Exhibition builders need a talking character for museums, trade stands and research foyers. Each buys one, sets it on the customer's plinth and runs it from their own computer. They ask for a realistic android head on a shoulder form: a life-size, bald man with dark brows and a ring in lip and eyebrow. He looks at visitors, sees through his eyes, hears, speaks and shows feeling on both sides of his face. From behind he may look like a machine, with wiring in view.

He works indoors, dry, for up to six hours a day. A stop control must cut all motion but leave the computer link alive, and the head must not drop when it does. The site's technician must be able to change the face.

The maker is a character workshop. One person assembles each head, and six a year can't repay hard production tooling.

| Need | Target or limit |
|---|---|
| Volume | 6 a year |
| Space, in every pose | 520 wide × 320 deep × 480 mm high |
| Mass | 6 kg at most |
| Head turn; sideways tilt | ±45°; ±15° |
| Head nod | 30° up, 15° down |
| Turn of 45° to a visitor | within 0.5 s |
| Eyes | 58 to 70 mm apart; ±25° sideways, ±15° up and down |
| Mouth | 12 mm between the front teeth |
| Supply | 6 V DC, 240 W |
| Plinth | four M5 bolts from below, 80 × 380 mm apart |
| Change of face | 30 minutes, hand tools |
| Materials and bought parts | €4,000 a head |

# The design

**What the neck has to carry**

I estimate all that moves above the neck at 1.5 kg (14.7 N), with its centre 39.5 mm ahead of the neck's pivot and 62 mm above it. Both figures are to be checked on a scale.

- Upright, the nod axis carries 14.7 × 0.0395 = 0.58 N m.
- Nodded down 25° it carries 14.7 × (0.0395 cos 25° + 0.062 sin 25°) = 0.91 N m.
- Tilted 20° the load is 14.7 × 0.062 × sin 20° = 0.31 N m.
- A 45° turn in 0.5 s needs 12.6 rad/s². With about 0.012 kg m² that is 0.15 N m.

For six hours a day I count on a third of a servo's stall torque.

**The pivot goes inside the skull**

A pivot level with the chin is the simple choice, and it loses. The head's centre would lie 116 mm above it, and at 25° down the load would be 1.25 N m. I put nod and tilt on one gimbal 54 mm above the chin. 

Stacked servos on their own axes would hang the head on their shafts, and the strong servo (2.9 N m at stall) gives only 0.97 N m directly. Instead a 25 mm aluminium column turns in two 6802 bearings, and a milled fork and cross on ball bearings carry the head.

- **Nod:** the strong servo rides on the column, low in the shoulders, and works a pushrod from a 16 mm horn to a 20 mm lever. That gives 2.9 × 20/16 ÷ 3 = 1.2 N m against 0.91.
- **Tilt:** a servo of the same type sits in the head with a 24 mm lever, for 1.45 N m against 0.31. One spare serves both axes.
- **Turn:** a standard servo (1.07 N m) gives 0.36 N m against 0.15. A mini servo would give 0.11.

**Staying up when the power goes**

Servos have no brakes. A spring lifts the nod pushrod: stretched 14.5 mm at 1.94 N/mm it pulls 28 N, or 0.56 N m on the lever, against the head's 0.58. The servo's gears hold the rest. At 25° down that is 0.91 − 0.72 = 0.19 N m; if a test shows that they give way, the spring must be stronger. Two opposed springs right the head in tilt with 0.33 N m at 20° against 0.31. Padded pins stop it at 22°.

**Moving a soft face from behind**

The face is one silicone skin with a 3 mm wall, cast with its ears. A push link at every expressive point would need a servo behind each one, where eyes and teeth already are. So twelve points are pulled by nylon cords in PTFE tubes from mini servos on the side plates. A 10 mm horn gives 0.34/0.010 ÷ 3 = 11 N, and the skin pulls the cord back.

Brows must go both ways, so three sliders in the skull drive brows and forehead. Two links in the jaw move chin and lower lip.

The skin hangs on 22 magnets of about 6 N each and is located by eight buttons. Glue would hold as well, but a new face would then mean a new skull.

**Eyes that are cameras**

Cameras in the chest would be easier to wire, but then he wouldn't see what he looks at. The eyeballs are 26 mm across and 64 mm apart, each with a 6 mm camera behind a 3 mm pupil. Each turns on an upright pin. One printed frame tips both and carries the two yaw servos, so yaw and pitch don't disturb each other. Four lids pivot on the same cross shaft.

**Jaw**

A standard servo pulls on a 29 mm lever from a 15 mm horn, for 1.07 × 29/15 ÷ 3 = 0.69 N m. The jaw opens 20°. How much of that the skin takes must be measured.

**What six a year and €4,000 decide**

There are 28 hobby servos: nine micro, fifteen mini, two standard and two strong. Each has its driver and position sensor inside. If industrial bus servos cost €100 more apiece, they would add €2,800.

Skull, jaw, eye frame and the jaw's two links are sintered nylon. It needs no tool and no supports, so undercuts, bosses and tube sockets cost nothing; close-fitting bores are reamed. Teeth, lids and eyeballs are printed in resin for their finer surface. Frame plates are laser-cut 5052 sheet, which asks for flat parts with simple folds. Fork, cross and hangers are milled from 6061, and column and housing are turned. The shoulder form is 2.5 mm ABS drawn over a tool. Only skin and shoulders need forming tools, and a workshop can make both.

The base is 4 mm steel, about 2.5 kg and half the product's mass, which keeps the weight low. At 6 mm it would add 1.2 kg and break the 6 kg limit.

**Power, signals and wiring**

With every servo stalled the current is 9 × 0.8 + 15 × 0.9 + 2 × 2.1 + 2 × 5 = 34.9 A, inside the supply's 40 A. Three fused banks each pass a relay that the stop switch drops. The controller and amplifier have their own fuse ahead of the relays, and the host's USB feeds the cameras and microphones.

Two 16-channel boards sit in the open back of the head. Cables run beside the column, except the upper board's supply pair, which enters through a grommet in the chest, and P-clips take the pull off their terminals. The hanging plugs are dead leads, there for the machine look that the brief allows.

**Building and servicing**

1. The base comes first: bearings, column, nod drive, fork, cross, turn drive and loudspeaker. The shoulder form is then lowered over them.
2. The head is built on the cross between its two side plates. The eye unit goes in as one piece, then brows, boards, teeth and jaw.
3. The skull is held 35 mm short of home while the cord tubes are laid into their combs, then pushed home.
4. The skin follows. Ten cords are clamped through key holes in the skull, and two behind its rim.

To change the face, the technician opens twelve cord locks and peels it off whole. The base board comes out from below on its hatch.

**Check against the brief**

- **Volume:** met; nothing needs a production tool.
- **Space:** met. The base is 464 mm wide. Nodded 25° down, the forehead reaches about 157 mm ahead of the column's axis, and the base 130 mm behind it, 287 mm in all. The crown rises to about 428 mm.
- **Mass:** about 5 kg, an estimate; to be weighed.
- **Turn and tilt:** met, ±50° and ±20°.
- **Nod:** down is met so far: 25° facing ahead; when turned or tilted 20°, or 15° with the mouth open 14 mm. The stop that keeps the chin off the chest will end it sooner, and must leave 15°. Up is 35° facing ahead, but missed when turned or tilted, where the controller allows 20°. It must allow 30° there too; where neck, shoulders or cables then get in the way has to be worked out.
- **Turn in 0.5 s:** the torque suffices; to be tested with the cables' drag.
- **Eyes:** met, 64 mm apart, ±30° and ±20°.
- **Mouth:** to be tested with the skin on. The hinge allows 18 mm facing ahead, and 14 mm when turned and nodded 15° down.
- **Supply:** met, 6 V and at most 215 W: 209 W with all servos stalled, and 6 W behind the logic's 1 A fuse.
- **Plinth:** met, four M5 threads at 80 × 380 mm.
- **Stop control:** met; the relays cut servo power only.
- **No drop without power:** to be tested. The tilt springs win by only 0.01 to 0.02 N m. A head a tenth heavier would beat them (0.31 × 1.1 = 0.34 N m), so stiffer ones must be chosen once it is weighed.
- **Six hours a day:** to be tested, above all skin and servo gears.
- **Sees, hears, speaks, shows feeling:** two cameras, two microphones, a loudspeaker and six cords and a brow slider on each side are in the model; picture, sound and expression are to be tested.
- **Change of face in 30 minutes:** to be tested.
- **Cost:** not costed. Hobby servos, printed nylon and cut sheet serve it, but all parts must be priced against the €4,000 before release.

I accept one weak spot: a lid servo comes out only with its side plate. The others stay open. Upper and lower lids can cross if the controller fails, so they need stops that meet first. The lip's steel keeper passes very close under the upper teeth; the gap has to be worked out over its whole travel, and the teeth cut back if it closes. If someone blocks the lower lip, its servo can break the chin link, which must be made to bear the stall. The chin closes on the chest in a nod, so visitors must be kept out of reach; the buyer has yet to agree to a barrier. Nor is that enough: a fixed stop must end the nod with 25 mm left between them, however he turns, tilts or opens his mouth. ISO 13854 asks that gap for fingers but 100 mm for a hand, so visitors stay out of reach even then. The stop's angle has to be worked out, and the neckline cut lower if it falls short of 15°.

The model that follows has none of these changes yet. It can't be released before the nod stop, the stiffer tilt springs, the full look upward, the lid stops and the stronger chin link are in, and the keeper's gap is worked out.

design.py (build123d, millimetres) builds the pieces and their assembly, and ends with product, the parts list, where each made piece names the folder of its shop programs. Part 1 of 5:

FILE: design.py
"""Android head with a cast skin, 28 servos, camera eyes and a three-axis neck, on a shoulder form."""
import math
from bisect import bisect
from collections import defaultdict, namedtuple
from functools import cache
from itertools import accumulate

from build123d import *


# X points forward, Y to the robot's left. Heights of the head (_H) count from the chin.
CHIN_Z = 185

# ---- Face
EYE_X, EYE_Y, EYE_H, EYE_R = 96, 32, 119.5, 13
SKIN_WALL, SKIN_GAP, SKULL_WALL = 3, 0.15, 2.2
HEAD_BACK, SKIN_PATCHES = -12, (65, 162)
# height, front, half width, x of the widest place, fullness
HEAD_ROWS = [(-5, 52, 3, 38, 2), (-3.6, 76, 14, 37, 2.1), (-1.5, 97, 21, 36, 2.4), (3, 109, 28, 34, 2.6), (9, 113, 34, 32, 2.6), (17, 114, 42, 30, 2.6),
             (30, 113, 52, 28, 2.7), (45, 114, 59, 25, 3), (60, 115, 64, 22, 3.3), (78, 115, 69, 18, 3.6), (96, 115, 72, 15, 3.8), (112, 115, 73, 12, 3.6),
             (126, 118, 74, 10, 3.3), (140, 122, 74, 8, 3), (156, 121, 72, 8, 2.7), (175, 116, 67, 8, 2.6), (195, 106, 59, 10, 2.5), (212, 91, 48, 12, 2.4),
             (225, 75, 35, 14, 2.2), (234, 56, 18, 16, 2), (239, 36, 3, 18, 2)]
# Swellings and hollows: y, height, half width, half height, rise, slant. The skull has the bones; the skin has both.
BONES = {"chin": (0, 14, 17, 12, 2.5, 0), "muzzle": (0, 57, 17, 19, 5.5, 0), "socket": (28, 120, 16, 10, -9, 0), "inner corner": (19, 119, 6, 9, -3, 0),
         "brow ridge": (28, 138, 20, 7, 1.5, 0), "temple ridge": (50, 130, 11, 11, 4.5, -25), "glabella": (0, 135, 11, 8, 1.5, 0),
         "cheekbone": (47, 96, 16, 15, 5, 15), "cheek": (41, 63, 13, 24, 4, -20)}
FLESH = {"chin groove": (0, 33.5, 14, 3.5, -1.2, 0), "mouth corner": (27, 49, 5, 4, -1.6, 0), "cheek fold": (26, 67, 12, 3.5, -0.7, -55), "wing groove": (18.5, 80, 2.5, 6, -0.9, 0),
         "philtrum": (0, 61, 2.8, 6, -1, 0), "philtrum ridge": (5, 60, 2.2, 7, 0.5, 0), "lid fold": (37, 129, 13, 3.5, 2.6, -15), "eye bag": (33, 110.5, 10, 2.6, 0.6, 0),
         "tear line": (26, 106, 10, 2.5, -0.6, -25), "outer corner": (48, 117.5, 5, 2, -1.2, -10)}
SKIN_PADS = {"mouth corner": (30, 49.5, 9, 7, 3.4, 0)}  # the wall thickens inward where it is strained most
# height, rise of the ridge, half width, squareness
NOSE_ROWS = [(64, 0, 6, 2), (68, 1.5, 6, 2), (70, 7, 6, 2), (72, 17, 7, 2.3), (75, 25, 9, 2.6), (79, 29, 10.5, 2.8), (83, 30, 11.5, 2.8), (88, 27, 12, 2.3),
             (95, 20.5, 12, 2), (103, 14.5, 11, 2), (112, 9.5, 9.5, 2.1), (120, 5.5, 9, 2.2), (127, 2.5, 9, 2.2), (136, 0, 9, 2)]
NOSE_WING = (9.5, 80, 9, 7.5, 13.5)  # y, height, half width, half height, rise
NOSTRIL = ((129, 7.5, 73), (5.8, 2.6, 4.5), -32)  # centre, half axes, turn
NOSE_HOLLOW = ((112, 0, 91), (16, 7, 15))
# y, border of the upper lip, upper and lower edge of the gap, border of the lower lip, rise of each lip
LIP_ROWS = [(0, 55, 50.2, 46.8, 37.5, 3, 4.6), (5, 56, 50.6, 46.8, 37.7, 3, 4.6), (12, 55.2, 50.7, 47.1, 39.4, 2.6, 4.1), (19, 52.8, 50.1, 47.9, 43, 1.7, 2.6), (27, 49.8, 49.2, 48.8, 47.8, 0, 0)]
MOUTH_HALF, MOUTH_END = 26, 1.7  # the gap ends in a round of that length, from which no tear starts
LID_DOME_R, LID_ROOM_R = 15.8, 14.9
EYE_UPPER_EDGE = [(19, 117.6), (22.2, 124), (32, 126.8), (41.5, 124), (46.5, 117.8)]  # y, height: the crease of the lid
EYE_LOWER_EDGE = [(46.5, 117.8), (41.5, 112.5), (32, 110.4), (23, 112.1), (19, 117.6)]  # the crease under the lower lid, which sinks to it as the eye looks down
SKIN_EDGE = [(64, -8), (48, 9), (40, 25), (33, 42), (21, 66), (9, 82), (2, 102), (4, 132), (7, 149), (14, 173), (19, 197), (27, 222), (47, 243)]  # x, height
# x, y: under the chin the edge is cut back round the column, and further on the left round the nod pushrod
SKIN_THROAT, SKIN_THROAT_H = [(20, -46), (63, -21, 30), (80, -15, 20), (102, 13, 10), (62, 36, 60), (20, 56)], 34
# Steps between the lines of the skin's net, close where the face is fine: by height, and by the part of a quarter turn.
FINE_NET = ([(-5, 5), (10, 3.5), (30, 2), (39, 1), (56, 0.9), (62, 1.6), (69, 0.8), (76, 0.9), (90, 1.8), (98, 2.4), (108, 1.4), (130, 1.4), (145, 4), (170, 7), (240, 7)],
            [(0, 0.011), (0.2, 0.01), (0.3, 0.015), (0.48, 0.015), (0.65, 0.045), (1.1, 0.07)])
COARSE_NET = ([(-5, 6), (100, 5), (120, 3.5), (145, 5), (170, 7), (240, 7)], [(0, 0.045), (0.5, 0.045), (1.1, 0.07)])

# ---- Ear: u runs back along the ear, v up, and the rise outward
EAR_AT, EAR_FLARE, EAR_LEAN, EAR_MIDDLE = (27, -72.5, 98), 24, 7, (10, 0)
EAR_OUTLINE = [(-3.5, 12), (0, 23), (6, 31), (14.5, 34), (23, 32), (29.5, 25), (32.5, 17), (31, 5.5), (26, -6), (18.5, -18), (9, -25), (-1.5, -29), (-8, -25.5), (-10, -15), (-9, -6), (-7, 3)]
# ridges and hollows: line, half width, rise
EAR_FOLDS = {"helix": ([(4, 10), (3, 18.5), (6, 27), (14, 30.5), (22, 28), (27.5, 20.5), (27.5, 7), (22.5, -6), (16.5, -15), (10, -20)], 3, 3.8),
             "helix root": ([(4, 10), (6.5, 5.5), (10.5, 2)], 2.2, 3.2), "antihelix": ([(8, 16), (13, 12), (17.8, 5.5), (17, -2.7), (11.5, -8.5), (3, -9)], 2.8, 3.4),
             "upper leg": ([(18, 7), (19, 14), (17, 21)], 3.4, 1.6), "lobe": ([(3, -13), (8, -17), (0, -21)], 8, 2.6), "tragus": ([(-1, 4), (-1.5, -1), (-4, -5)], 2.8, 3)}
EAR_HOLLOWS = {"concha": ([(11, 7), (10.5, -1), (5, -2)], 4.5, 4.5), "notch": ([(4, -3), (0, -8.5)], 2, 3)}
EAR_RIM = 2.6
EAR_ROOT = (21, -56, 99, 12, 21)  # x, y, height, half length, half height
EAR_CANAL = (21, 97, 3)  # x, height, bore

# ---- Hair and rings
BROW_LINE = [(8.5, 133.5, 2.5), (13, 135, 4.2), (20, 136.8, 4), (29, 139.3, 3.8), (37, 141.7, 3.6), (44.5, 142, 3.6), (51, 138.8, 3.6), (55.5, 133, 3), (58.8, 124.7, 0.9)]  # y, height, half width
BROW_THICK, BROW_LIFT, BROW_TUFTS, BROW_BRISTLE = 1.6, 0.15, 36, 5
LASHES = {"upper": (8.5, 17, 8), "lower": (4.5, 13, -18)}  # length, tufts, rise of the tufts
LASH_SPAN = {"upper": 40, "lower": 32}
RING_WIRE = 1.2
LIP_RING = ((116.2, 12, 43), 4.8, 280)  # centre, radius, arc
BROW_RING = (52, 138, 6, 190, 22)  # y, height, radius, arc, slant

# ---- What holds and pulls the skin
ANCHOR = (10, 7, 4, 0.5)  # a tapered tab of open-weave cloth, which the silicone soaks: length, wide end, narrow end, thickness
ANCHOR_DEPTH, ANCHOR_EYE, ANCHOR_WELL = 2.1, 3, 3  # its back under the skin's face; from its middle to its eye; the well that leads to the eye from inside
CORD_HOLE = 1.5
# cord: middle of its anchor (y, height), its opening (y, height), travel
CORDS = {"inner brow": ((18.5, 149), (7, 132), 6), "squint": ((41, 83), (35, 97), 5), "sneer": ((26, 78), (16, 96), 6),
         "upper lip": ((11.5, 59), (14, 73), 5), "smile": ((34, 58.5), (52, 79), 14), "frown": ((31.5, 41.5), (31.5, 21), 8)}
JAW_CORDS = {"frown": 6}  # these open in the jaw, under the mouth's corner, and pay out so much as the jaw drops; the others open in the skull
FERRULE = (3, 4, 0.8)  # crimped on each end of a guide tube: diameter, length, the cord's hole in its end
FERRULE_SEAT, FERRULE_END = FERRULE[0] + 0.1, 0.5
TUBE_SEAT = (6, 6.5, 2.5, 1)  # boss and its depth; the depth of the socket's floor; the cord's hole
SEAT_LEAN = {"frown": 50, "smile": 40, "inner brow": 15}  # toward a tube that comes from above
CORD_LOCK = (4.5, 3.5, 1.2, 3.2)  # barrel, its height, height of the cord, stem
BUTTONS = [(223, 44), (198, 32), (155, 20), (76, 30)]  # height, x: they locate the rim
BUTTON_NECK, BUTTON_HEAD, BUTTON_RISE = 4.5, 6, (0.8, 1.7)
# Steel keepers are cast into the skin, and a magnet holds each with 6 N. On the front of the face and on the drives the keeper sinks into a cup, which takes the shear.
MAGNET, MAGNET_CUP = (5, 2), (7.6, 0.6, 0.9)  # diameter, height; outside, rim, floor
KEEPER_BOSS, KEEPER_FLANGE, KEEPER_HOLES = 1.5, (10, 0.6), (6, 1.4, 3.6)  # height; diameter, thickness; count, bore, radius
# height, y, x: scalp, bridge of the nose, temple and four along the rim; chin and jaw line
HOLDS = {"Skull": [(210, 16, None), (120, 0, None), (118, 58, None), (211, None, 38), (176, None, 28), (134, None, 28), (58, None, 36)], "Jaw": [(20, 20, None), (24, None, 84)]}

# ---- Skull and jaw
SKULL_EDGE = [(9, 20), (5, 36), (0, 70), (-1, 100), (1, 132), (0.5, 149), (8.5, 173), (18, 197), (26, 222), (44, 243)]
SKULL_FOOT_H = 36
SKULL_ARCH = [(-20, -20), (-20, SKULL_FOOT_H), (62, SKULL_FOOT_H, 8), (67, 62, 10), (100, 67), (130, 67), (130, -20)]  # cut away for chin and teeth
SOCKET_R, SOCKET_INNER, NOSE_APERTURE = 17.5, 9, (88, 7, 11)
SKULL_FEET, SKULL_FOOT_Y = (13, 28), 47
SKULL_PLATE_T = 3
SKULL_PLATE = [(34, -4.5, 2), (34, 4.5, 2), (5, 4.5, 2), (5, -4.5, 2)]  # one under each wall, which leaves a finger's room beside the column in every pose
JAW_X, JAW_H, JAW_OPEN, JAW_PIN = 46, 92, 20, (45, 63)
RAMUS_Y, JAW_HUB_R = (35.5, 40), 8
RAMUS = [(40, 90), (39, 58, 5), (52, 52, 10), (68, 24), (80, 24), (80, 32), (56, 66, 15), (52, 90)]
CHIN_BACK, CHIN_TOP, CHIN_SLOT = 67, 33, (12.5, 9)  # slot: half width, lowest height
# With the head straight, jaw and nod go to their ends together. Turned or tilted, the controller keeps the nod within 20 degrees and their sum within 30.
THROAT, THROAT_HALF = [(60, 31.5), (99, -7.5), (60, -7.5)], 24  # open under the chin, for the column and the nod pushrod
# arch: x of its middle, half length, half width; then the height of the biting edge and of the gum, and the widths of the teeth
UPPER_TEETH = ((80, 32, 25), 46.6, 56, (8.5, 6.6, 7.6, 7, 7))
LOWER_TEETH = ((79, 26, 22), 46, 38, (5.3, 5.7, 6.7, 7))
UPPER_TEETH_SCREW, LOWER_TEETH_SCREW = (90, 9), (87, 17)

# ---- Bought servos, about the output axis: Z = 0 under the tabs, the case lies toward +X
Servo = namedtuple("Servo", "long wide below top offset tab_long tab_thick pitch rows hole face arm holes")
SERVOS = {"Micro": Servo(23, 12, 16, 7, 5.5, 32, 2, 28, (0,), 2.4, 13, 2, (8, 12)),
          "Mini": Servo(29, 13, 20, 10, 8, 40, 2, 35, (0,), 2.4, 15, 2, (10,)),
          "Standard": Servo(40, 20, 27.5, 9, 10, 54, 2.5, 48, (-5, 5), 3.4, 15, 3, (15, 22)),
          "Strong": Servo(40, 20, 27.5, 9, 10, 54, 2.5, 48, (-5, 5), 3.4, 15, 3, (16,))}
MICRO, MINI, STANDARD, STRONG = SERVOS.values()
WINDOW_PLAY = 0.25
# ball links: thread, its length, height of the ball's centre, radius of ball and cup, width of the cup, its length, radius of its shank, thread in it
Link = namedtuple("Link", "d thread centre ball cup wide long shank grip")
LINKS = {2: Link(2, 3, 3.2, 2.2, 3.3, 3, 10, 2, 5), 3: Link(3, 4, 4.5, 2.9, 4.5, 4.4, 14, 3, 7)}
CUTTING_STUD = {2: 5.5, 3: 8.5}  # the longer thread of a ball stud for plastic
CLEAR = {2: 2.4, 3: 3.4, 4: 4.5, 5: 5.5}
PILOT = {2: 1.6, 2.2: 1.7, 2.9: 2.3}  # for screws that cut their own thread
BEARINGS = {"685": (5, 6.9, 9.4, 11, 5), "F685": (5, 6.9, 9.4, 11, 5), "6802": (15, 17.9, 21.2, 24, 5)}  # bore, inner ring, outer ring, outside, width
BEARING_FLANGE = (12.5, 1)  # of the F685
SEAT_PLAY = 0.02  # outer rings are bonded: with retaining compound in aluminium, with epoxy in nylon
PRINTED_OVER, REAMED_OVER = 0.02, 0.03  # bores for pins and shafts, as printed and as reamed afterwards
PRINTED_UNDER, REAMED_UNDER = 0.04, 0.03  # the same for pins that are pressed in
NUTS = {"ISO4032": {2: (4, 1.6), 3: (5.5, 2.4)}, "ISO4035": {2: (4, 1), 3: (5.5, 1.5)}, "ISO10511": {3: (5.5, 4)}}  # across flats, height
CLINCH_HOLE = 4.2
CORD_GRIP = (4.5, 1, 6, 7)  # bore, wall, width, from the screw to the cable

# ---- Frame of the head
FRAME_Y, PLATE_T = 30, 2
SIDE_Y = FRAME_Y + PLATE_T
SIDE_PLATE = [(-31, 55, 2), (-19, 55, 2), (-15, 64, 3), (98, 64, 3), (98, 92, 3), (56, 92, 3), (53, 100, 4), (47, 105, 3), (47, 178, 2), (59, 179, 2), (59, 193, 4), (36, 206, 8),
              (23, 221, 3), (11, 221, 4), (-1.5, 216, 4), (-18, 189, 4), (-20, 180, 6), (-25, 172, 6), (-25, 103, 4), (-31, 96, 3)]
CORD_SERVO_X, CORD_SERVO_H, CORD_SERVO_PITCH, CORD_SERVO_ROWS = 11, 104, 17, 5
CROWN_SERVO = (3, 195, 52)  # x, height, slant
LID_SERVO_X, LOWER_LID_SERVO_H, UPPER_LID_SERVO_H = 38, 127.5, 150
JAW_SERVO = (8, 84)
JAW_HORN_ANGLE = 290
COMB_X, COMB_Y, COMB_SCREWS = (23.5, 30.5), 48, (113, 173)
COMB_SLIT, COMB_FINGER, COMB_STEP, COVER_T, COVER_SCREWS = 1.8, 6.4, 3, 1.6, (122.5, 173.5)  # the top finger is a step lower, as the skull is near
CROWN_CLIPS = [(2.5, 213, 52), (-13.5, 186.5, 90)]  # x, height, the way the clip points
SKULL_POST_H, SKULL_POST_LONG, STOP_POST_D = 100, (30, 20), 6  # the lower posts are round, as the jaw stops on them
CARRIER_X, CARRIER_SCREWS = (-24, -18), (107, 161)
SERVO_BOARD, SERVO_BOARD_H, BOARD_INSET, BOARD_X, BOARD_T = (50, 34), (112, 156), 3.5, -27, 1.6
CHANNEL_PITCH, CHANNEL_ROW, BOARD_PORTS = 2.9, -6.5, {"supply": (-11, 11), "bus in": (8, 13.6), "bus out": (14, 7.2)}
LOOM_H, LID_LEADS = sum(SERVO_BOARD_H) / 2, (139.5, 4.6, 6.4, 7)  # the slot between the boards; height, bore, outside and stretch of the bush that the lid servos' plugs pass
TIE_Y, TIE_SLOT, TIE_H = -27.2, (2, 4.2), (100, *range(113, 156, 6))  # slots in the carrier's right edge, in which the dead leads end
HUB = (28, 12, 7, 69)  # wide, high, thick, height
CAMERA_BRIDGE = (30, 12, 3.5, 78, 82)  # long, high, thick, x, height
HEAD_GRIP = (18.5, 64)  # y and height of the screws of the cord grips on the rear hanger
GREY_GRIP = (10, 55, 20)  # the grey cable's grip stands off it, behind the hub: y, height, standoff
PALATE_X, PALATE_H, PALATE_SCREWS = (82, 98), (64, 73), (86, 94)

# ---- Eyes, about the middle between their centres
IRIS_D, IRIS_SEAT, PUPIL_D = 12, 10.3, 3
CAMERA_D, CAMERA_BACK = 6, 4
EYE_BACK, EYE_PIN_Y, EYE_LINK_Z, LINK_PIN_Z = -7, MICRO.holes[0], -5.6, -9
STRUT_T, STRUT_W, STRUT_PAD_T, STRUT_SCREW = 4, 5, 5, (-23.5, 4)
YAW_SERVO_X, EYE_BAR_X, EYE_BAR_Z = -36, (-27.3, -20), (2, 6.5)
PITCH_PIN, PITCH_LUG = (-24, -0.2, -3), 6  # the pushrod acts between the frame's hubs, so it doesn't roll the frame
PITCH_SERVO, PITCH_WALL = (79, 81), 4.5  # x and height in the head; thickness of its wall
EYE_SHAFT_D, CLIP_GROOVE, CLIP_T, HUB_R = 3, 2.3, 0.6, 3.5
POST_HALF, POST_DEEP, POST_PLAY = 3, 12, 0.15
HUB_W = (3, 4.8, 4.8, 0.5)  # frame, lower lid, upper lid, and the wave washer that keeps the three face to face
HUB_Y = list(accumulate(HUB_W, initial=POST_HALF + POST_PLAY))  # where each begins, and then the clip
FRAME_WEB = (-12.5, 10)  # x of its front, half width at the bar
LID_R = (13.5, 14.4)
LID_LEDGE = (16.2, 13.4, 0.9)  # reach, radius, thickness
# Each lid has its whole range alone. The controller lets an eye's two lids close by 32 degrees together at most, so they shut edge to edge and don't cross.
LIDS = {"upper": (15, 95, 85, 2), "lower": (-18, -85, -98, 1)}  # angles of edge, back and tail; place on the shaft. Each shell runs back into its tail, which braces it
LID_TAIL = MICRO.holes[1]
BUSH_D, BUSH_BORE, BUSH_FLANGE, BUSH_LONG = 3.5, 2.3, (5.5, 0.6), {"eye": 1.2, "lip": 2.7}
EYE_LINK_T, EYE_LINK_HOLES = 1, [(0, 2.1), (YAW_SERVO_X, BUSH_D + 0.1)]

# ---- Brow sliders, in a frame that leans back with the forehead
BROW_FRAME, BROW_LEAN = (84, 175), 12
BROW_SERVOS = {"left brow": (15, 0, 1), "right brow": (-15, 0, -1), "forehead": (-8, 17, 1)}  # y, z, the way case and horn point
BRIDGE_WIDE, BRIDGE_Z, BRIDGE_EAR, BRIDGE_HOLES = 44, (-9.5, 8, 10, 27), -46, (-32, -41)
SLIDERS = {"left brow": (32, 156, 32), "right brow": (-32, 156, -32), "forehead": (0, 166, 0)}  # y, height, turn
SLIDER_DEPTH, SLIDER_TRAVEL, SLIDER_WALL, SLIDER_PLAY = 6.5, 5, 2.4, 0.25
SLIDER_FLANGE, SLIDER_NECK, SLIDER_CUP_V = (11, 20, 1.6), (5, 14), -11
CAP_PEG, CAP_PEG_V, CAP_SLOT = (2, 2.2), 4, 0.6  # peg and its hole; the two pegs from the middle; the upper hole is so much longer than wide
CAP_LIFT, CAP_MAGNET = 0.05, {"Brow cap": 3.25, "Forehead cap": 2.8}  # over the guide; the magnet's face over the cap's underside
# A greased steel pin guides each slider beside its drive pin, 33 to 41 above the flange's lower end. With friction 0.25 there and 0.45 on the flange, 58% of the force reaches the skin.
GUIDE_PIN, GUIDE_AT, GUIDE_EYE, GUIDE_SOCKET, SLIDER_YIELD = (3, 24), (8, 3), (7, 5, 12), 8, 0.58  # at: ahead of and above the drive pin; eye: outside, bearing length, whole length
DRIVE_PIN = (3, 4, 4)  # diameter, length, length of its M2 tail

# ---- Lower lip
# The lip's keeper passes under the upper teeth in every pose. To spare the soft edge above it, the controller opens the jaw 3 degrees as it draws the lip in.
LIP_SERVO, LIP_HORN_Y = (74, 34), 6
ROCKER_PIVOT, ROCKER_ARM, LINK_HOLDS = (104, 26), 12, {"Chin link": 23, "Lip rocker": 38}  # heights of their magnets

# ---- Neck
GIMBAL_H = 54
GIMBAL_Z = CHIN_Z + GIMBAL_H
COLUMN_D, COLUMN_TOP = 25, GIMBAL_Z - 28
NOD_LEVER, NOD_ROD_D = 20, 8
CROSS_X, CROSS_HALF, TILT_ARM_X = (-21.5, 33), 7, 18.5
TILT_SERVO = (-8, 84)  # y, height
TILT_LEVER = STRONG.holes[0] - TILT_SERVO[0]
CHEEK_T, PIVOT_GAP, PIVOT_SHOULDER, PIVOT_BORE, PIVOT_R = 7, 0.5, 1.5, 9, 8.5
FLANGED_SEAT = BEARINGS["F685"][3] + SEAT_PLAY  # through both cheeks of the fork, and both hubs of the jaw
JAW_HUB_Y = RAMUS_Y[0] + PIVOT_SHOULDER + BEARINGS["F685"][4] - BEARING_FLANGE[1]  # where the flange bears
SLEEVE_FLANGE, SLEEVE_BORE, SLEEVE_HEAD, SLEEVE_PILOT = 6.8, 3.2, 0.8, 1.5
FORK_HALF, FORK_CHEEK_T, FORK_FLOOR, FORK_SCREW_X, SPIGOT = 11.5, 5.5, 18, 7, (5, 3)
FRONT_HANGER_X, REAR_HANGER_X = CROSS_X[1] + PIVOT_GAP, CROSS_X[0] - PIVOT_GAP
FRONT_HANGER_H, REAR_HANGER_H = (64, 104), (55.5, 75)
FRONT_HANGER_SCREWS, REAR_HANGER_SCREWS = (68, SKULL_POST_H), (59.5, 68.5)
HANGER_BOSS = {"front": 11.5, "rear": 17}  # half width where it leaves the bar
# The controller tilts the head by 20 degrees at most. Two degrees further on, a wing of the cross meets a padded pin on the front hanger
TILT_STOP, TILT_STOP_PIN, STOP_PIN_STUD, CROSS_WING = 22, (7, 7, 14), 6, (28.5, 22)  # pin: diameter, length, y; wing: x of its back, reach
# Two springs pull against each other from a post on the cross to posts on the rear hanger, and keep the head from falling sideways without power
# Wound without initial tension, 2.33 N/mm, 24.5 free and 30.7 fitted inside the hooks: 14 N each upright, 27 N and 0.7 N at a stop.
# They right the head with 0.20 N m at 12 degrees and 0.33 at 20, against its weight's 0.19 and 0.31.
TILT_POST_X, TILT_POST = -10, (26.5, 64)  # on the cross; y and height on the hanger
TILT_SPRING = (1, 8, 12.75, 24.5)  # wire, diameter, coils, free length

# ---- Base
FOOT_T, BASE_T = 6, 4
BASE_Z = FOOT_T + BASE_T
FEET = [(x, y) for x in (90, -95) for y in (-115, 115)]
BENCH_HOLES = [(x, y) for x in (45, -35) for y in (-190, 190)]
HATCH_AT, HATCH, HATCH_LAP, HATCH_PITCH = (5, 118), (116, 92, 18), 6, (114, 90)  # the left one; length, width and corner of its opening
HOUSING_D, HOUSING_LONG, HOUSING_FLANGE, HOUSING_PCD, HOUSING_RECESS = 32, 40, (49, 5), 40.5, 3
HOUSING_RELIEF = 0.5  # the lower outer ring stands so far off its shoulder and is bonded where the spacer puts it, so the cap's screw doesn't load the balls
COLUMN_SHORT = 0.5  # the column ends so far inside the lower inner ring, so the cap bears on the ring
COLUMN_NECK_D, COLUMN_FLAT, CARRIER_HOLES, COLUMN_GRIP_Z = 17.5, 8, (78, 98), 126
FLOOR_GRIP = (74, 20)
TURN_SERVO_X, TURN_POST, TURN_LEVER = -52, 40, STANDARD.holes[1]
TURN_FACE_Z = BASE_Z + TURN_POST + STANDARD.face - STANDARD.arm
NOD_SERVO, NOD_PLATE_T = (NOD_LEVER + STRONG.holes[0], 40), 3
SPRING_POST_Z, SPRING_STANDOFF = (60, 125), 10  # on the nod pushrod and on the nod plate
SPRING_LEAN = 2.3  # the upper post stands so much further out, as the pushrod swings toward it
SPRING_POST, SPRING_GROOVE_D = (5, 12, 9.5), 3.5  # diameter, length, height of the groove
SPRING_GROOVE_W = 2.2  # takes the hooks of both tilt springs
NOD_ROD_FLAT = (3.2, 6)  # from the rod's axis, length
# Wound without initial tension, 1.94 N/mm, 54 free and 68.5 fitted inside the hooks. It lifts the pushrod with 5 N at -35 degrees, 28 N upright and 44 N at 25 (810 MPa in the hooks):
# 0.09, 0.56 and 0.72 N m against the head's -0.05, 0.58 and 0.91. The servo's gears hold the rest when the stop switch is pressed.
SPRING_WIRE, SPRING_D, SPRING_COILS, SPRING_FREE = 1.5, 12, 23, 54
SPEAKER_AT, SPEAKER_D, SPEAKER_PITCH = (-35, 0, 112), 36, 30
SPEAKER_LEG_Y, SPEAKER_FOOT, SPEAKER_T = 42, 20, 3
BASE_BOARD, BASE_BOARD_AT, BOARD_POST = (104, 80), HATCH_AT, 14
BASE_TERMINALS, TERMINAL_Y, TERMINAL_PITCH = {"stop": -36, "lower bank": -5, "upper bank": 17}, -34.3, 5.08
BASE_HEADERS = {"supply": (-36, -14), "neck turn": (26, -34), "neck nod": (42, -34), "host": (-22, 34), "head": (-3, 34), "bus": (11, 34), "speaker": (24, 34)}
SUPPLY_PITCH = 7.2  # XT60

# ---- Shoulder form: height, half width, front, back
BUST_ROWS = [(174, 0, 0, 0), (173, 25, 24, -18), (167, 46, 42, -29), (153, 59, 56, -36), (137, 71, 68, -45), (124, 91, 75, -57), (113, 123, 81, -65), (105, 163, 86, -70),
             (97, 193, 90, -74), (80, 208, 93, -78), (45, 215, 97, -82), (0, 219, 100, -86), (-45, 223, 103, -90)]
BUST_WALL, BUST_FULL = 2.5, 2.3
BUST_FLANGE = [(112, -232, 110), (112, 232, 110), (-130, 232, 130), (-130, -232, 130)]
BUST_SCREWS = [(105, -70), (105, 70), (-105, -90), (-105, 90), (5, -225), (5, 225)]
# The neckline stays a finger's room of 25 from the nod pushrod and clear of the chin, wherever the neck turns.
NECKLINE = [(-26, -48, 30), (70, -70, 36), (70, 70, 36), (-26, 48, 30)]  # below it the chest is closed and hides the column
CONSOLE = (-122, 55, 48)  # rear x, half width, top
CONSOLE_X, CONSOLE_HOLES = -98, {"stop": (-32, 16), "power": (0, 20), "gland": (32, 12)}  # y, bore
GROMMET = ((93.6, -60, 45), (1, -0.08, 0.09), 8)  # middle, axis, hole


# ================================================================ Features and frames
X, Y, Z = Vector(1, 0, 0), Vector(0, 1, 0), Vector(0, 0, 1)
CUT, KEEP = Mode.SUBTRACT, Mode.INTERSECT
SIDES = {"left": 1, "right": -1}
sin = lambda angle: math.sin(math.radians(angle))
cos = lambda angle: math.cos(math.radians(angle))
polar = lambda r, angle, x=0, y=0: (x + r * cos(angle), y + r * sin(angle))
way = lambda angle: Vector(cos(angle), 0, sin(angle))  # as seen from the side: 0 forward, 90 up
side_plane = lambda y: Plane((0, y, 0), X, -Y)  # sketched as x, height
front_plane = lambda x: Plane((x, 0, 0), Y, X)  # sketched as y, height
level = lambda z: Plane.XY.offset(z)


def at(origin, z=Z, x=None):
    return Location(Plane(origin, x or (X if abs(Vector(z).X) < 0.9 else Y), z))


def outline(corners):
    """A face through corners (u, v), or (u, v, radius) where one is rounded."""
    points, bends = [Vector(*c[:2]) for c in corners], []
    for k, (p, corner) in enumerate(zip(points, corners)):
        a, b = (points[k - 1] - p).normalized(), (points[(k + 1) % len(points)] - p).normalized()
        half, r = a.get_angle(b) / 2, corner[2] if len(corner) > 2 else 0
        bends += [(p + a * r * cos(half) / sin(half), p + (a + b).normalized() * (r / sin(half) - r), p + b * r * cos(half) / sin(half)) if r else (p,)]
    edges = []
    for before, here in zip(bends[-1:] + bends, bends):
        edges += [Edge.make_line(before[-1], here[0])] if (before[-1] - here[0]).length > 1e-6 else []
        edges += [Edge.make_three_point_arc(*here)] if len(here) > 1 else []
    return Face(Wire(edges))


def rectangle(u0, u1, v0, v1, radius=0):
    return [(u, v, radius)[:3 if radius else 2] for u, v in ((u0, v0), (u1, v0), (u1, v1), (u0, v1))]


def arm(a, ra, b, rb):
    """The face of a lever between a round end at a and one at b."""
    along, open_ = math.degrees(math.atan2(b[1] - a[1], b[0] - a[0])), math.degrees(math.acos((ra - rb) / math.dist(a, b)))
    p, q = [polar(ra, along + t, *a) for t in (open_, 180, -open_)], [polar(rb, along + t, *b) for t in (-open_, 0, open_)]
    return Face(Wire([Edge.make_three_point_arc(*p), Edge.make_line(p[2], q[0]), Edge.make_three_point_arc(*q), Edge.make_line(q[2], p[0])]))


def slab(shape, plane, rise):
    return Solid.extrude(plane * (shape if isinstance(shape, Face) else outline(shape)), rise)


def box(x, y, z):
    return Solid.make_box(abs(x[1] - x[0]), abs(y[1] - y[0]), abs(z[1] - z[0]), Plane((min(x), min(y), min(z))))


def rod(start, along, d, long):
    return Solid.make_cylinder(d / 2, long, Plane(at(start, along)))


def turned(profile):
    """A solid turned about Z from its profile of (radius, z)."""
    return Solid.revolve(Plane.XZ * outline(profile), 360, Axis.Z)


def hexagon(flats, z, long):
    return slab([polar(flats / 2 / cos(30), 60 * k) for k in range(6)], level(z), Z * long)


def ball(centre, radius, poles=Z):
    return at(centre, poles, -X if poles != X else Y) * Solid.make_sphere(radius)


def piece(builder):
    """The finished piece; chips that its cuts have freed are dropped."""
    return Part([max(builder.part.solids(), key=lambda s: s.bounding_box(optimal=False).diagonal)])


def servo_holes(servo):
    return [Vector(servo.offset + way_ * servo.pitch / 2, row, 0) for way_ in (-1, 1) for row in servo.rows]


def servo_window(servo, radius=0.5):
    half_long, half_wide = servo.long / 2 + WINDOW_PLAY, servo.wide / 2 + WINDOW_PLAY
    return outline(rectangle(servo.offset - half_long, servo.offset + half_long, -half_wide, half_wide, radius))


HEAD = Pos(0, 0, CHIN_Z)
EYES = Pos(EYE_X, 0, EYE_H)
BROW = Pos(BROW_FRAME[0], 0, BROW_FRAME[1]) * Rot(0, -BROW_LEAN, 0)
spot = lambda frame, *p: (frame * Pos(*p)).position
# The servos of a side plate: kind, x, height, and the angle at which the case lies.
CORD_SEATS = [(MINI, CORD_SERVO_X, CORD_SERVO_H + k * CORD_SERVO_PITCH, 180) for k in range(CORD_SERVO_ROWS)] + [(MINI, *CROWN_SERVO)]
SEATS = {"lower lid": (MICRO, LID_SERVO_X, LOWER_LID_SERVO_H, 270), "upper lid": (MICRO, LID_SERVO_X, UPPER_LID_SERVO_H, 90),
         "jaw": (STANDARD, *JAW_SERVO, 180)}
BRIDGE_SCREWS = [spot(BROW, x, 0, sum(BRIDGE_Z[2:]) / 2) for x in BRIDGE_HOLES]
SKULL_POSTS = [(FRONT_HANGER_X + CHEEK_T / 2, SKULL_POST_H, SKULL_POST_LONG[0]), (BRIDGE_SCREWS[1].X, BRIDGE_SCREWS[1].Z, SKULL_POST_LONG[1])]
TILT_SEAT = at((FRONT_HANGER_X, *TILT_SERVO), -X, Y)
TURN_SEAT = at((TURN_SERVO_X, 0, BASE_Z + TURN_POST), Z, Y)
NOD_SEAT = at((NOD_SERVO[0], -COLUMN_FLAT, NOD_SERVO[1]), Y, Z)
PITCH_SEAT = at((PITCH_SERVO[0], PITCH_PIN[1] - MICRO.face, PITCH_SERVO[1]), Y, Z)
brow_seat = lambda name: at((-MINI.face, *BROW_SERVOS[name][:2]), X, Y * BROW_SERVOS[name][2])
yaw_seat = lambda side: at((YAW_SERVO_X, side * EYE_Y, EYE_BAR_Z[1] + MICRO.tab_thick), -Z, Y * side)
lip_seat = lambda side: at((LIP_SERVO[0], side * (LIP_HORN_Y + MICRO.face), LIP_SERVO[1]), -Y * side, Z)
square = lambda x, y, long, wide: [(x + i * long / 2, y + j * wide / 2) for i in (-1, 1) for j in (-1, 1)]
SERVO_BOARD_HOLES = square(0, 0, *(size - 2 * BOARD_INSET for size in SERVO_BOARD))
BASE_BOARD_HOLES = square(0, 0, *(size - 2 * BOARD_INSET - 1 for size in BASE_BOARD))
HOUSING_HOLES = [polar(HOUSING_PCD / 2, 45 + 90 * k) for k in range(4)]
SPEAKER_HOLES = square(*SPEAKER_AT[:2], SPEAKER_PITCH, SPEAKER_PITCH)
SPEAKER_FEET = [(SPEAKER_AT[0] + way_ * 10, SPEAKER_LEG_Y + SPEAKER_FOOT - 6) for way_ in (-1, 1)]


# ================================================================ Sculpted forms
def through(rows, keys=None):
    """A natural cubic spline through rows of sizes; it runs on their first column, or on keys."""
    keys, n = keys or [r[0] for r in rows], len(rows)
    step, columns = [b - a for a, b in zip(keys, keys[1:])], []
    for v in zip(*rows):
        lead, rest, bend = [0] * n, [0] * n, [0] * n
        for i in range(1, n - 1):
            pivot = 2 * (step[i - 1] + step[i]) - step[i - 1] * lead[i - 1]
            lead[i] = step[i] / pivot
            rest[i] = (6 * ((v[i + 1] - v[i]) / step[i] - (v[i] - v[i - 1]) / step[i - 1]) - step[i - 1] * rest[i - 1]) / pivot
        for i in range(n - 2, 0, -1):
            bend[i] = rest[i] - lead[i] * bend[i + 1]
        columns.append((v, bend))

    def at(key):
        key = min(max(key, keys[0]), keys[-1])
        i = min(bisect(keys, key), n - 1) - 1
        b = (key - keys[i]) / step[i]
        return [(1 - b) * v[i] + b * v[i + 1] + (((1 - b) ** 3 + b - 1) * m[i] + (b ** 3 - b) * m[i + 1]) * step[i] ** 2 / 6 for v, m in columns]
    return at


def between(pairs, key):
    i = min(max(bisect([p[0] for p in pairs], key), 1), len(pairs) - 1)
    (a, u), (b, v) = pairs[i - 1], pairs[i]
    return u + (v - u) * (key - a) / (b - a)


def blend(a, b, radius):
    """The higher of two surfaces, with a fillet where they cross."""
    return max(a, b) + max(radius - abs(a - b), 0) ** 3 / (6 * radius ** 2)


HEAD_RUN = [0, *accumulate(math.dist(a[:3], b[:3]) for a, b in zip(HEAD_ROWS, HEAD_ROWS[1:]))]
head_row, nose_row = through(HEAD_ROWS, HEAD_RUN), through(NOSE_ROWS)
lip_row = through([(-r[0], *r[1:]) for r in LIP_ROWS[:0:-1]] + LIP_ROWS)


def swell(table, y, h):
    rise = 0
    for y0, h0, wide, high, by, slant in table.values():
        c, s = cos(slant), sin(slant)
        for side in (1, -1) if y0 else (1,):
            u, v = side * y - y0, h - h0
            rise += by * math.exp(-((u * c + v * s) / wide) ** 2 - ((v * c - u * s) / high) ** 2)
    return rise


def nose(y, h):
    _, rise, wide, square = nose_row(h)
    y0, h0, wing_wide, wing_high, wing_rise = NOSE_WING
    ridge = max(rise, 0) * math.exp(-(y / wide) ** square)
    wing = wing_rise * max(1 - ((y - y0) / wing_wide) ** 2 - ((h - h0) / wing_high) ** 2, 0) ** 0.6
    return (ridge ** 3 + wing ** 3) ** (1 / 3)


def lips(y, h):
    """Each lip rolls out of the gap, swells, and runs out past its border."""
    _, top, upper, lower, bottom, upper_rise, lower_rise = lip_row(y)
    mid = (upper + lower) / 2
    if h > mid:
        t = (h - mid) / (top - mid)
        return upper_rise * (0.6 * math.exp((top - h) / 6) + 0.4 * math.exp((top - h) / 1.2) if t > 1 else 1 - 1.6 * (1 - t) ** 3 + 1.3 * t * (1 - t))
    t = (mid - h) / (mid - bottom) / 0.58
    return lower_rise * (1 - 1.4 * (1 - t) ** 2.4 if t < 1 else math.exp(-1.6 * (t - 1) ** 2.6))


def head_point(run, turn, flesh=False):
    """A point of the head: run goes up its rows; turn is 0 on the middle line, 1 at the widest place and 2 at the back."""
    h, front, half, widest, full = head_row(run)
    side, turn = math.copysign(1, turn), abs(turn)
    if turn > 1:
        x = widest + (HEAD_BACK - widest) * (turn - 1)
        return Vector(x, side * half * (1 - ((widest - x) / 110) ** 2), h)
    y = half * sin(90 * turn)
    x = widest + (front - widest) * max(1 - (y / half) ** full, 0) ** 0.6
    fade = min(max((x - 60) / 30, 0), 1)
    x += (swell(BONES, y, h) + (swell(FLESH, y, h) + nose(y, h) + lips(y, h) if flesh else 0)) * fade * fade * (3 - 2 * fade)
    dome = LID_DOME_R ** 2 - (y - EYE_Y) ** 2 - (h - EYE_H) ** 2
    if flesh and dome > -200:
        x = blend(x, EYE_X + (math.sqrt(dome + 9) - 0.3 if dome > 0 else 2.7 + dome / 6), 4)
    return Vector(x, side * y, h)


def head_normal(run, turn):
    return (head_point(run, min(turn + 0.02, 2)) - head_point(run, turn - 0.02)).cross(head_point(run + 2, turn) - head_point(run - 2, turn)).normalized()


@cache
def on_head(h, y=None, x=None, depth=0, side=1, flesh=False):
    """The plane that touches the head at a height and a y (or an x), depth under the skin's face. Its Z points out, its Y up the head."""
    def solve(f, low, high):
        for _ in range(24):
            low, high = ((low + high) / 2, high) if f((low + high) / 2) < 0 else (low, (low + high) / 2)
        return low
    run = solve(lambda r: head_row(r)[0] - h, 0, HEAD_RUN[-1])
    turn = solve((lambda t: head_point(run, t).Y - y) if x is None else (lambda t: x - head_point(run, t).X), 0, 1 if x is None else 2) * side
    out = head_normal(run, turn)
    return Plane(head_point(run, turn, flesh) - out * depth, Vector(0, 0, 1).cross(out), out)


def dome(net, corner, along, across):
    """A solid under one cubic surface whose control points are the net. It closes on a flat rectangle: along runs from row to row, across along a row."""
    face = Face.make_surface_from_array_of_points([[Vector(corner) + Vector(along) * i / 3 + Vector(across) * j / 3 for j in range(4)] for i in range(4)], min_deg=3)
    strip, surface = Face(face.outer_wire()), face.geom_adaptor()
    for line, insert in (([row[len(row) // 4] for row in net], surface.InsertUKnot), (net[len(net) // 5], surface.InsertVKnot)):
        run = [0, *accumulate((b - a).length for a, b in zip(line, line[1:]))]
        for length in run[1:-1]:
            insert(length / run[-1], 1, 1e-9)
    for i, row in enumerate(net):
        for j, point in enumerate(row):
            surface.SetPole(i + 2, j + 2, point.to_pnt())
    return Solid(Shell([face, strip]))


@cache
def head_form(depth=0):
    """The head as one solid: the skin's face, or the smooth form that lies depth under it."""
    by_height, by_turn = COARSE_NET if depth else FINE_NET
    runs, turns = [0], [0]
    while runs[-1] < HEAD_RUN[-1]:
        runs.append(runs[-1] + between(by_height, head_row(runs[-1])[0]))
    while turns[-1] < 1:
        turns.append(turns[-1] + between(by_turn, turns[-1]))
    turns, net = [t / turns[-1] for t in turns] + [4 / 3, 5 / 3, 2], []
    for run in runs:
        face = [head_point(run, t, not depth) for t in turns]
        pad = lambda p: swell(SKIN_PADS, p.Y, p.Z) if depth == SKIN_WALL and p.X > CHIN_BACK else 0
        half = [p - head_normal(min(run, HEAD_RUN[-1]), t) * (depth + pad(p)) for p, t in zip(face, turns)] if depth else face
        half = [Vector(p.X, max(p.Y, 0.75 * q.Y), p.Z) for p, q in zip(half, face)]
        net.append([Vector(p.X, -p.Y, p.Z) for p in half[:0:-1]] + half)
    low, high = net[0][0].Z - 1, net[-1][0].Z + 1
    return dome(net, (3 * HEAD_BACK + depth, -3, low), (0, 0, high - low), (0, 6, 0))


EAR_PLANE = Plane(EAR_AT, (-cos(EAR_FLARE), -sin(EAR_FLARE), 0), (sin(EAR_FLARE) * cos(EAR_LEAN), -cos(EAR_FLARE) * cos(EAR_LEAN), -sin(EAR_LEAN)))  # of the right ear


def ear_rise(u, v):
    def fold(line, wide, rise):
        gaps = []
        for (a, b), (c, d) in zip(line, line[1:]):
            t = min(max(((u - a) * (c - a) + (v - b) * (d - b)) / ((c - a) ** 2 + (d - b) ** 2), 0), 1)
            gaps.append(math.hypot(u - a - t * (c - a), v - b - t * (d - b)))
        return rise * math.exp(-(min(gaps) / wide) ** 2.6)
    return 1 + sum(fold(*f) ** 4 for f in EAR_FOLDS.values()) ** 0.25 - sum(fold(*f) ** 4 for f in EAR_HOLLOWS.values()) ** 0.25


@cache
def ear_form(side):
    """An ear. Each spoke of its net runs from the concha out over the folds, round the rim, and back to the root in the head."""
    if side > 0:
        return ear_form(-1).mirror(Plane.XZ)
    back, up, out, (u0, v0), (x, y, h, long, high) = EAR_PLANE.x_dir, -EAR_PLANE.y_dir, EAR_PLANE.z_dir, EAR_MIDDLE, EAR_ROOT
    spokes = sorted((math.degrees(math.atan2((v - v0) / high, (u - u0) / long)), u - u0, v - v0) for u, v in EAR_OUTLINE)
    spoke = through([(a + lap, u, v) for lap in (-360, 0, 360) for a, u, v in spokes])
    place = lambda u, v, rise: Vector(EAR_AT) + back * (u0 + u) + up * (v0 + v) + out * rise

    def point(a, b):
        a, b = a * math.sqrt(1 - b * b / 2), b * math.sqrt(1 - a * a / 2)
        part, (angle, u, v) = math.hypot(a, b), spoke(math.degrees(math.atan2(b, a)))
        rim = EAR_RIM / math.hypot(u, v)
        face = (1 - rim) * min(part / 0.66, 1)
        rise, roll = ear_rise(u0 + u * face, v0 + v * face), 170 * min(max(part - 0.66, 0) / 0.2, 1)
        p = place(u * (face + rim * sin(roll)), v * (face + rim * sin(roll)), rise - EAR_RIM * (1 - cos(roll)))
        t, foot = max(part - 0.86, 0) / 0.14, Vector(x - long * cos(angle), y, h + high * sin(angle))
        return Vector(foot.X + (p.X - foot.X) * (1 - t) ** 2, p.Y + (y - p.Y) * t ** 1.5, foot.Z + (p.Z - foot.Z) * (1 - t) ** 2)
    net = [[point(1 - j / 22, i / 30 - 1) for j in range(45)] for i in range(61)]
    return dome(net, (x - long, y + 4, h - high), (0, 0, 2 * high), (2 * long, 0, 0))


def in_patches(part, planes):
    """The same solid, with its large faces parted along planes."""
    shell = part.shell()
    for plane in planes:
        shell, = shell.split(plane, Keep.ALL)
    return Part([Solid(shell)])


def ellipsoid(centre, half_axes, turn=0):
    return Pos(*centre) * Rot(0, 0, turn) * Solid.make_sphere(1).transform_geometry(Matrix([[half_axes[0], 0, 0, 0], [0, half_axes[1], 0, 0], [0, 0, half_axes[2], 0]]))


def behind(edge, shift=0):
    """All that lies behind an edge that is given as seen from the side."""
    line = Edge.make_spline([(x + shift, -150, h) for x, h in edge])
    a, b = line @ 0, line @ 1
    rest = Wire.make_polygon([b, (b.X, -150, 300), (-100, -150, 300), (-100, -150, -60), (a.X, -150, -60), a], close=False)
    return Solid.extrude(Face(Wire([line, *rest.edges()])), (0, 300, 0))


@cache
def bust_form(depth=0):
    """The shoulder form as one solid, or the room that lies depth inside it."""
    keys = [0, *accumulate(math.dist(a[:3], b[:3]) ** 0.7 for a, b in zip(BUST_ROWS, BUST_ROWS[1:]))]
    row = through([(z, -w, -f, -b) for z, w, f, b in BUST_ROWS[:0:-1]] + BUST_ROWS, [-k for k in keys[:0:-1]] + keys)

    def point(a, b):
        a, b = a * math.sqrt(1 - b * b / 2), b * math.sqrt(1 - a * a / 2)
        (z, half, front, back), angle = row(math.hypot(a, b) * keys[-1]), math.atan2(b, a)
        full = (abs(math.cos(angle)) ** BUST_FULL + abs(math.sin(angle)) ** BUST_FULL) ** (-1 / BUST_FULL)
        return Vector((front + back) / 2 + (front - back) / 2 * full * math.cos(angle), half * full * math.sin(angle), z)
    steps, e = [0.97 * (k / 22 - 1) for k in range(45)], 0.01
    normal = lambda a, b: (point(a + e, b) - point(a - e, b)).cross(point(a, b + e) - point(a, b - e)).normalized()
    net = [[point(a, b) - normal(a, b) * depth for b in steps] for a in steps]
    for line in (net[0], net[-1], *([r[0], r[-1]] for r in net)):
        for p in line:
            p.Z = BUST_ROWS[-1][0] - depth
    return dome(net, (-50, -130, BUST_ROWS[-1][0] - 6 - depth), (110, 0, 0), (0, 260, 0))


# ================================================================ Skin, skull and jaw
SKULL_OUT, SKULL_IN = SKIN_WALL + SKIN_GAP, SKIN_WALL + SKIN_GAP + SKULL_WALL
button_places = lambda: [on_head(h, x=x, depth=SKULL_OUT, side=side).location for side in (1, -1) for h, x in BUTTONS]


def anchor_place(cord, side):
    """The eye of an anchor. The tab lies within the skin's wall, deeper under a hollow and in a pad, its narrow end toward the opening that its cord comes from."""
    (y, h), (to_y, to_h), _ = CORDS[cord]
    depth = ANCHOR_DEPTH + 0.6 * swell(SKIN_PADS, y, h) - min(swell(FLESH, y, h), 0) / 2
    plane, opening = on_head(h, y, depth=depth, side=side), on_head(to_h, to_y, side=side).origin
    pull = opening - plane.origin
    return at(plane.origin, plane.z_dir, pull - plane.z_dir * pull.dot(plane.z_dir)) * Pos(ANCHOR_EYE, 0, 0)


def anchor_face():
    long, wide, narrow, _ = ANCHOR
    return arm((wide / 2 - long + narrow / 2, 0), wide / 2, (0, 0), narrow / 2 + 0.5)


def slider_place(name):
    """The face on which a slider runs: X across it, Y along its travel, Z out of the head."""
    y, h, turn = SLIDERS[name]
    frame = Rot(0, -BROW_LEAN, 0) * Rot(0, 0, turn)
    out = spot(frame, X)
    return at(on_head(h, abs(y), side=math.copysign(1, y)).origin - out * SLIDER_DEPTH, out, spot(frame, Y))


def lip_ring_place():
    centre, _, arc = LIP_RING
    return Pos(*centre) * Rot(0, 0, 20) * at((0, 0, 0), -Y, way(15 - arc / 2))


def brow_ring_place():
    y, h, _, arc, slant = BROW_RING
    return on_head(h, y, depth=1.2, side=-1, flesh=True).location * Rot(0, 0, slant) * at((0, 0, 0), X, Vector(0, cos(90 - arc / 2), sin(90 - arc / 2)))


def ring(radius, arc, wire=RING_WIRE):
    return Solid.revolve(Plane.XZ * Pos(radius, 0) * Face(Wire.make_circle(wire / 2)), arc, Axis.Z)


def tube_seat(cord, side):
    """Where a cord leaves the skull or the jaw; Z runs out along its guide tube."""
    y, h = CORDS[cord][1]
    return on_head(h, y, depth=SKULL_OUT, side=side).location * Rot(SEAT_LEAN.get(cord, 0), 0, 0)


tube_seats = lambda carrier: [tube_seat(cord, side) for side in (1, -1) for cord in CORDS if (cord in JAW_CORDS) == (carrier == "Jaw")]


def tube_boss():
    boss, deep, *_ = TUBE_SEAT
    return rod((0, 0, -deep), Z, boss, deep + 3)


def tube_socket():
    """The tube's ferrule is bonded on the floor of its socket, and the cord runs on over a rounded lip."""
    (_, deep, floor, bore), r = TUBE_SEAT, FERRULE_SEAT / 2
    return Rot(0, 0, 25) * turned([(0, -deep - 2), (r + 0.4, -deep - 2), (r + 0.4, -deep), (r, 0.4 - deep), (r, -floor), (bore / 2, -floor), (bore / 2, -0.6, 1), (1.9, -0.3), (1.9, 4), (0, 4)])


def guide_place(name):
    """The top of a slider's eye; Z runs up its guide pin."""
    y, z = yoke_slot(name)
    return BROW * Pos(GUIDE_AT[0], y, z + GUIDE_AT[1])


cap_of = lambda name: "Forehead cap" if name == "forehead" else "Brow cap"
GUIDE_MOUTH = SLIDER_TRAVEL + 0.5


@cache
def holds(carrier):
    """Where the magnets of a piece or a slider meet the skin's keepers; Z points into the skin."""
    if carrier in SLIDERS:
        return [slider_place(carrier) * Pos(0, SLIDER_CUP_V, CAP_LIFT + CAP_MAGNET[cap_of(carrier)])]
    planes = [on_head(h, y, x, SKULL_OUT, side) for h, y, x in HOLDS.get(carrier) or [(LINK_HOLDS[carrier], 0, None)] for side in ((1,) if y == 0 else (1, -1))]
    return [plane.offset(-MAGNET_CUP[1] * (plane.z_dir.X > cos(45))).location * Rot(0, 0, 40) for plane in planes]


all_holds = lambda: [place for carrier in (*HOLDS, *LINK_HOLDS, *SLIDERS) for place in holds(carrier)]

def magnet_cup(over=MAGNET_CUP[1]):
    deep = MAGNET[1] + MAGNET_CUP[2]
    return rod((0, 0, -deep), Z, MAGNET_CUP[0], deep + over)


def magnet_seat():
    """The magnet's bore, and the cone that leads the keeper in."""
    r = MAGNET[0] / 2 + 0.05
    return turned([(0, -MAGNET[1]), (r, -MAGNET[1]), (r, 0), (r + 1.2, 1.2), (r + 1.2, 2), (0, 2)])


@cache
def make_skin_keeper():
    """Primed and cast in; the silicone runs through the holes of its flange."""
    r, (d, thick), (count, bore, radius) = MAGNET[0] / 2, KEEPER_FLANGE, KEEPER_HOLES
    with BuildPart() as p:
        add(turned([(0, 0), (r, 0), (r, KEEPER_BOSS), (d / 2, KEEPER_BOSS), (d / 2, KEEPER_BOSS + thick), (0, KEEPER_BOSS + thick)]))
        with Locations((0, 0, KEEPER_BOSS + thick)), PolarLocations(radius, count, 30):
            Hole(bore / 2, thick)
    return piece(p)


def behind_skin():
    """All that lies behind the skin's edge."""
    return behind(SKIN_EDGE).fuse(slab(SKIN_THROAT, level(SKIN_THROAT_H), Z * -60))


@cache
def skin_blank():
    """The face with its ears, before it is hollowed."""
    return (head_form() - behind_skin()).fuse(ear_form(1), ear_form(-1))


@cache
def skin_openings():
    """Eyes, mouth, nostrils and ear canals, and the holes for the rings."""
    stations = [(MOUTH_HALF - MOUTH_END) * k / 5 for k in range(-5, 6)]
    upper, lower = ([(EYE_X, y, lip_row(y)[column]) for y in stations] for column in (2, 3))
    corner = lambda a, b, side: Edge.make_three_point_arc(a, (EYE_X, side * MOUTH_HALF, (a[2] + b[2]) / 2), b)
    mouth = Wire([Edge.make_spline(upper), corner(upper[-1], lower[-1], 1), Edge.make_spline(lower[::-1]), corner(lower[0], upper[0], -1)])
    openings = [Solid.extrude(Face(mouth), X * 35)]
    for side in (1, -1):
        edges = [Edge.make_spline([(EYE_X - 3, side * y, h) for y, h in edge]) for edge in (EYE_UPPER_EDGE, EYE_LOWER_EDGE)]
        (x, y, h), half_axes, turn = NOSTRIL
        openings += [Solid.extrude(Face(Wire(edges)), X * 30), ellipsoid((x, side * y, h), half_axes, side * turn), rod((EAR_CANAL[0], side * 66, EAR_CANAL[1]), Y * side, EAR_CANAL[2], 13)]
    return openings + [lip_ring_place() * ring(*LIP_RING[1:], RING_WIRE + 0.1), brow_ring_place() * ring(*BROW_RING[2:4], RING_WIRE + 0.1)]


@cache
def skin_pockets():
    """What the skin's inner face has: room for lids, a hollow nose, sockets for the buttons, and the wells of the pins that hold the anchors in the mould."""
    neck, head = BUTTON_RISE
    socket = turned([(0, -1), (BUTTON_NECK / 2, -1), (BUTTON_NECK / 2, neck), (BUTTON_HEAD / 2, neck), (BUTTON_HEAD / 2, head), (0, head)])
    well = turned([(0, -5), (ANCHOR_WELL / 2, -5), (ANCHOR_WELL / 2, 0), (CORD_HOLE / 2, 0), (CORD_HOLE / 2, ANCHOR[3]), (0, ANCHOR[3])])
    pockets = [ellipsoid(*NOSE_HOLLOW)]
    for side in (1, -1):
        pockets += [ball((EYE_X, side * EYE_Y, EYE_H), LID_ROOM_R, Y)]
        pockets += [anchor_place(cord, side) * well for cord in CORDS]
    return pockets + [place * socket for place in button_places()]


@cache
def make_skin():
    """Cast in one with the ears."""
    bed = make_skin_keeper().solid().fuse(rod((0, 0, 0), -Z, MAGNET[0], 1)).clean()
    with BuildPart() as p:
        add(skin_blank())
        add(head_form(SKIN_WALL), mode=CUT)
        add(skin_pockets(), mode=CUT)
        add(skin_openings(), mode=CUT)
        add([place * bed for place in all_holds()] + [anchor_place(cord, side) * make_skin_anchor().solid() for side in (1, -1) for cord in CORDS], mode=CUT)
    return in_patches(piece(p), [level(h) for h in SKIN_PATCHES] + [Plane.XZ])


@cache
def make_skin_anchor():
    with BuildPart() as p:
        extrude(anchor_face(), ANCHOR[3], dir=Z)
        add(rod((0, 0, 0), Z, CORD_HOLE, ANCHOR[3]), mode=CUT)
    return piece(p)


@cache
def make_skull():
    neck, head = BUTTON_RISE
    button = turned([(0, -1), (BUTTON_NECK / 2, -1), (BUTTON_NECK / 2, neck), (BUTTON_HEAD / 2, neck), (BUTTON_HEAD / 2, head - 0.4), (BUTTON_HEAD / 2 - 0.4, head), (0, head)])
    (wide, long, _), (slot_wide, slot_long), travel = SLIDER_FLANGE, SLIDER_NECK, SLIDER_TRAVEL
    pads = [place * magnet_cup(3) for place in holds("Skull")] + [place * tube_boss() for place in tube_seats("Skull")]
    cuts, holes = [], [place * magnet_seat() for place in holds("Skull")] + [place * tube_socket() for place in tube_seats("Skull")]
    for side in (1, -1):
        for x, h, post in SKULL_POSTS:  # pads on the posts of the frame, with sunk screws
            pads += [rod((x, side * (SIDE_Y + post), h), Y * side, 11, 15)]
            holes += [rod((x, side * SIDE_Y, h), Y * side, CLEAR[3], 50), rod((x, side * (SIDE_Y + post + 2), h), Y * side, 6.4, 15)]
        pads += [slab(arm((x, side * SKULL_FOOT_Y), 3.2, (x, side * 58), 4), level(SKULL_FOOT_H - 2), Z * 13) for x in SKULL_FEET]
        holes += [rod((x, side * SKULL_FOOT_Y, SKULL_FOOT_H), Z, PILOT[2.9], 9) for x in SKULL_FEET]
        pads += [rod((EAR_CANAL[0], side * 63, EAR_CANAL[1]), Y * side, 10, 12)]  # seat of a microphone
        holes += [rod((EAR_CANAL[0], side * 60, EAR_CANAL[1]), Y * side, 4, 15), rod((EAR_CANAL[0], side * 65, EAR_CANAL[1]), Y * side, 6.2, 10)]
        cuts += [slab(arm((side * EYE_Y, EYE_H), SOCKET_R, (side * (SOCKET_INNER + 8), EYE_H + 8), 8), front_plane(EYE_X - 12), X * 40)]
        for cord, (_, x, h, _) in zip(CORD_ORDER, CORD_SEATS[:-1]):  # for the key that sets a cord lock, with the skin's rim lifted
            x, h = polar(MINI.holes[0], cord_stroke(cord)[0], x, h)
            holes += [rod((x, side * COMB_Y, h), Y * side, 5, 30)]
    for name in SLIDERS:  # a flat guide with a slot for each slider
        place = slider_place(name)
        pads += [place * box((-wide / 2 - 2.5, wide / 2 + 2.5), (SLIDER_CUP_V - travel - 6.5, long / 2 + travel + 2.5), (-SLIDER_WALL, 8))]
        cuts += [place * box((-wide / 2 - 0.5, wide / 2 + 0.5), (SLIDER_CUP_V - travel - 4.5, long / 2 + travel + 0.5), (0, 10))]
        holes += [place * box((-slot_wide / 2 - SLIDER_PLAY, slot_wide / 2 + SLIDER_PLAY), (-slot_long / 2 - travel - SLIDER_PLAY, slot_long / 2 + travel + SLIDER_PLAY), (-6, 1)),
                  place * box((-wide / 2 - 0.5, wide / 2 + 0.5), (-long / 2 - travel - 0.5, long / 2 + travel + 0.5), (-SLIDER_WALL - 5, -SLIDER_WALL))]
        pads += [guide_place(name) * rod((0, 0, GUIDE_MOUTH), Z, GUIDE_EYE[0], 24)]  # and a boss for its guide pin
        r = GUIDE_PIN[0] / 2 + 0.05
        holes += [guide_place(name) * Pos(0, 0, GUIDE_MOUTH) * turned([(0, 0), (r + 0.4, 0), (r, 0.4), (r, GUIDE_SOCKET), (0, GUIDE_SOCKET)])]
    h, half_wide, half_high = NOSE_APERTURE
    cuts += [slab(arm((0, h - half_high + half_wide), half_wide, (0, h + half_high), 3), front_plane(EYE_X), X * 30)]
    room = head_form(SKULL_IN).cut(*pads)
    with BuildPart() as p:
        add(head_form(SKULL_OUT))
        add(behind(SKULL_EDGE), mode=CUT)
        add(slab(SKULL_ARCH, side_plane(-100), Y * 200), mode=CUT)
        add(room, mode=CUT)
        add(cuts, mode=CUT)
        add(holes, mode=CUT)
        add([place * button for place in button_places()])
    return piece(p)


@cache
def make_skull_plate():
    with BuildPart() as p:
        extrude(outline(SKULL_PLATE), SKULL_PLATE_T, dir=Z)
        add([rod((x, 0, 0), Z, CLEAR[3], SKULL_PLATE_T) for x in SKULL_FEET], mode=CUT)
    return piece(p)
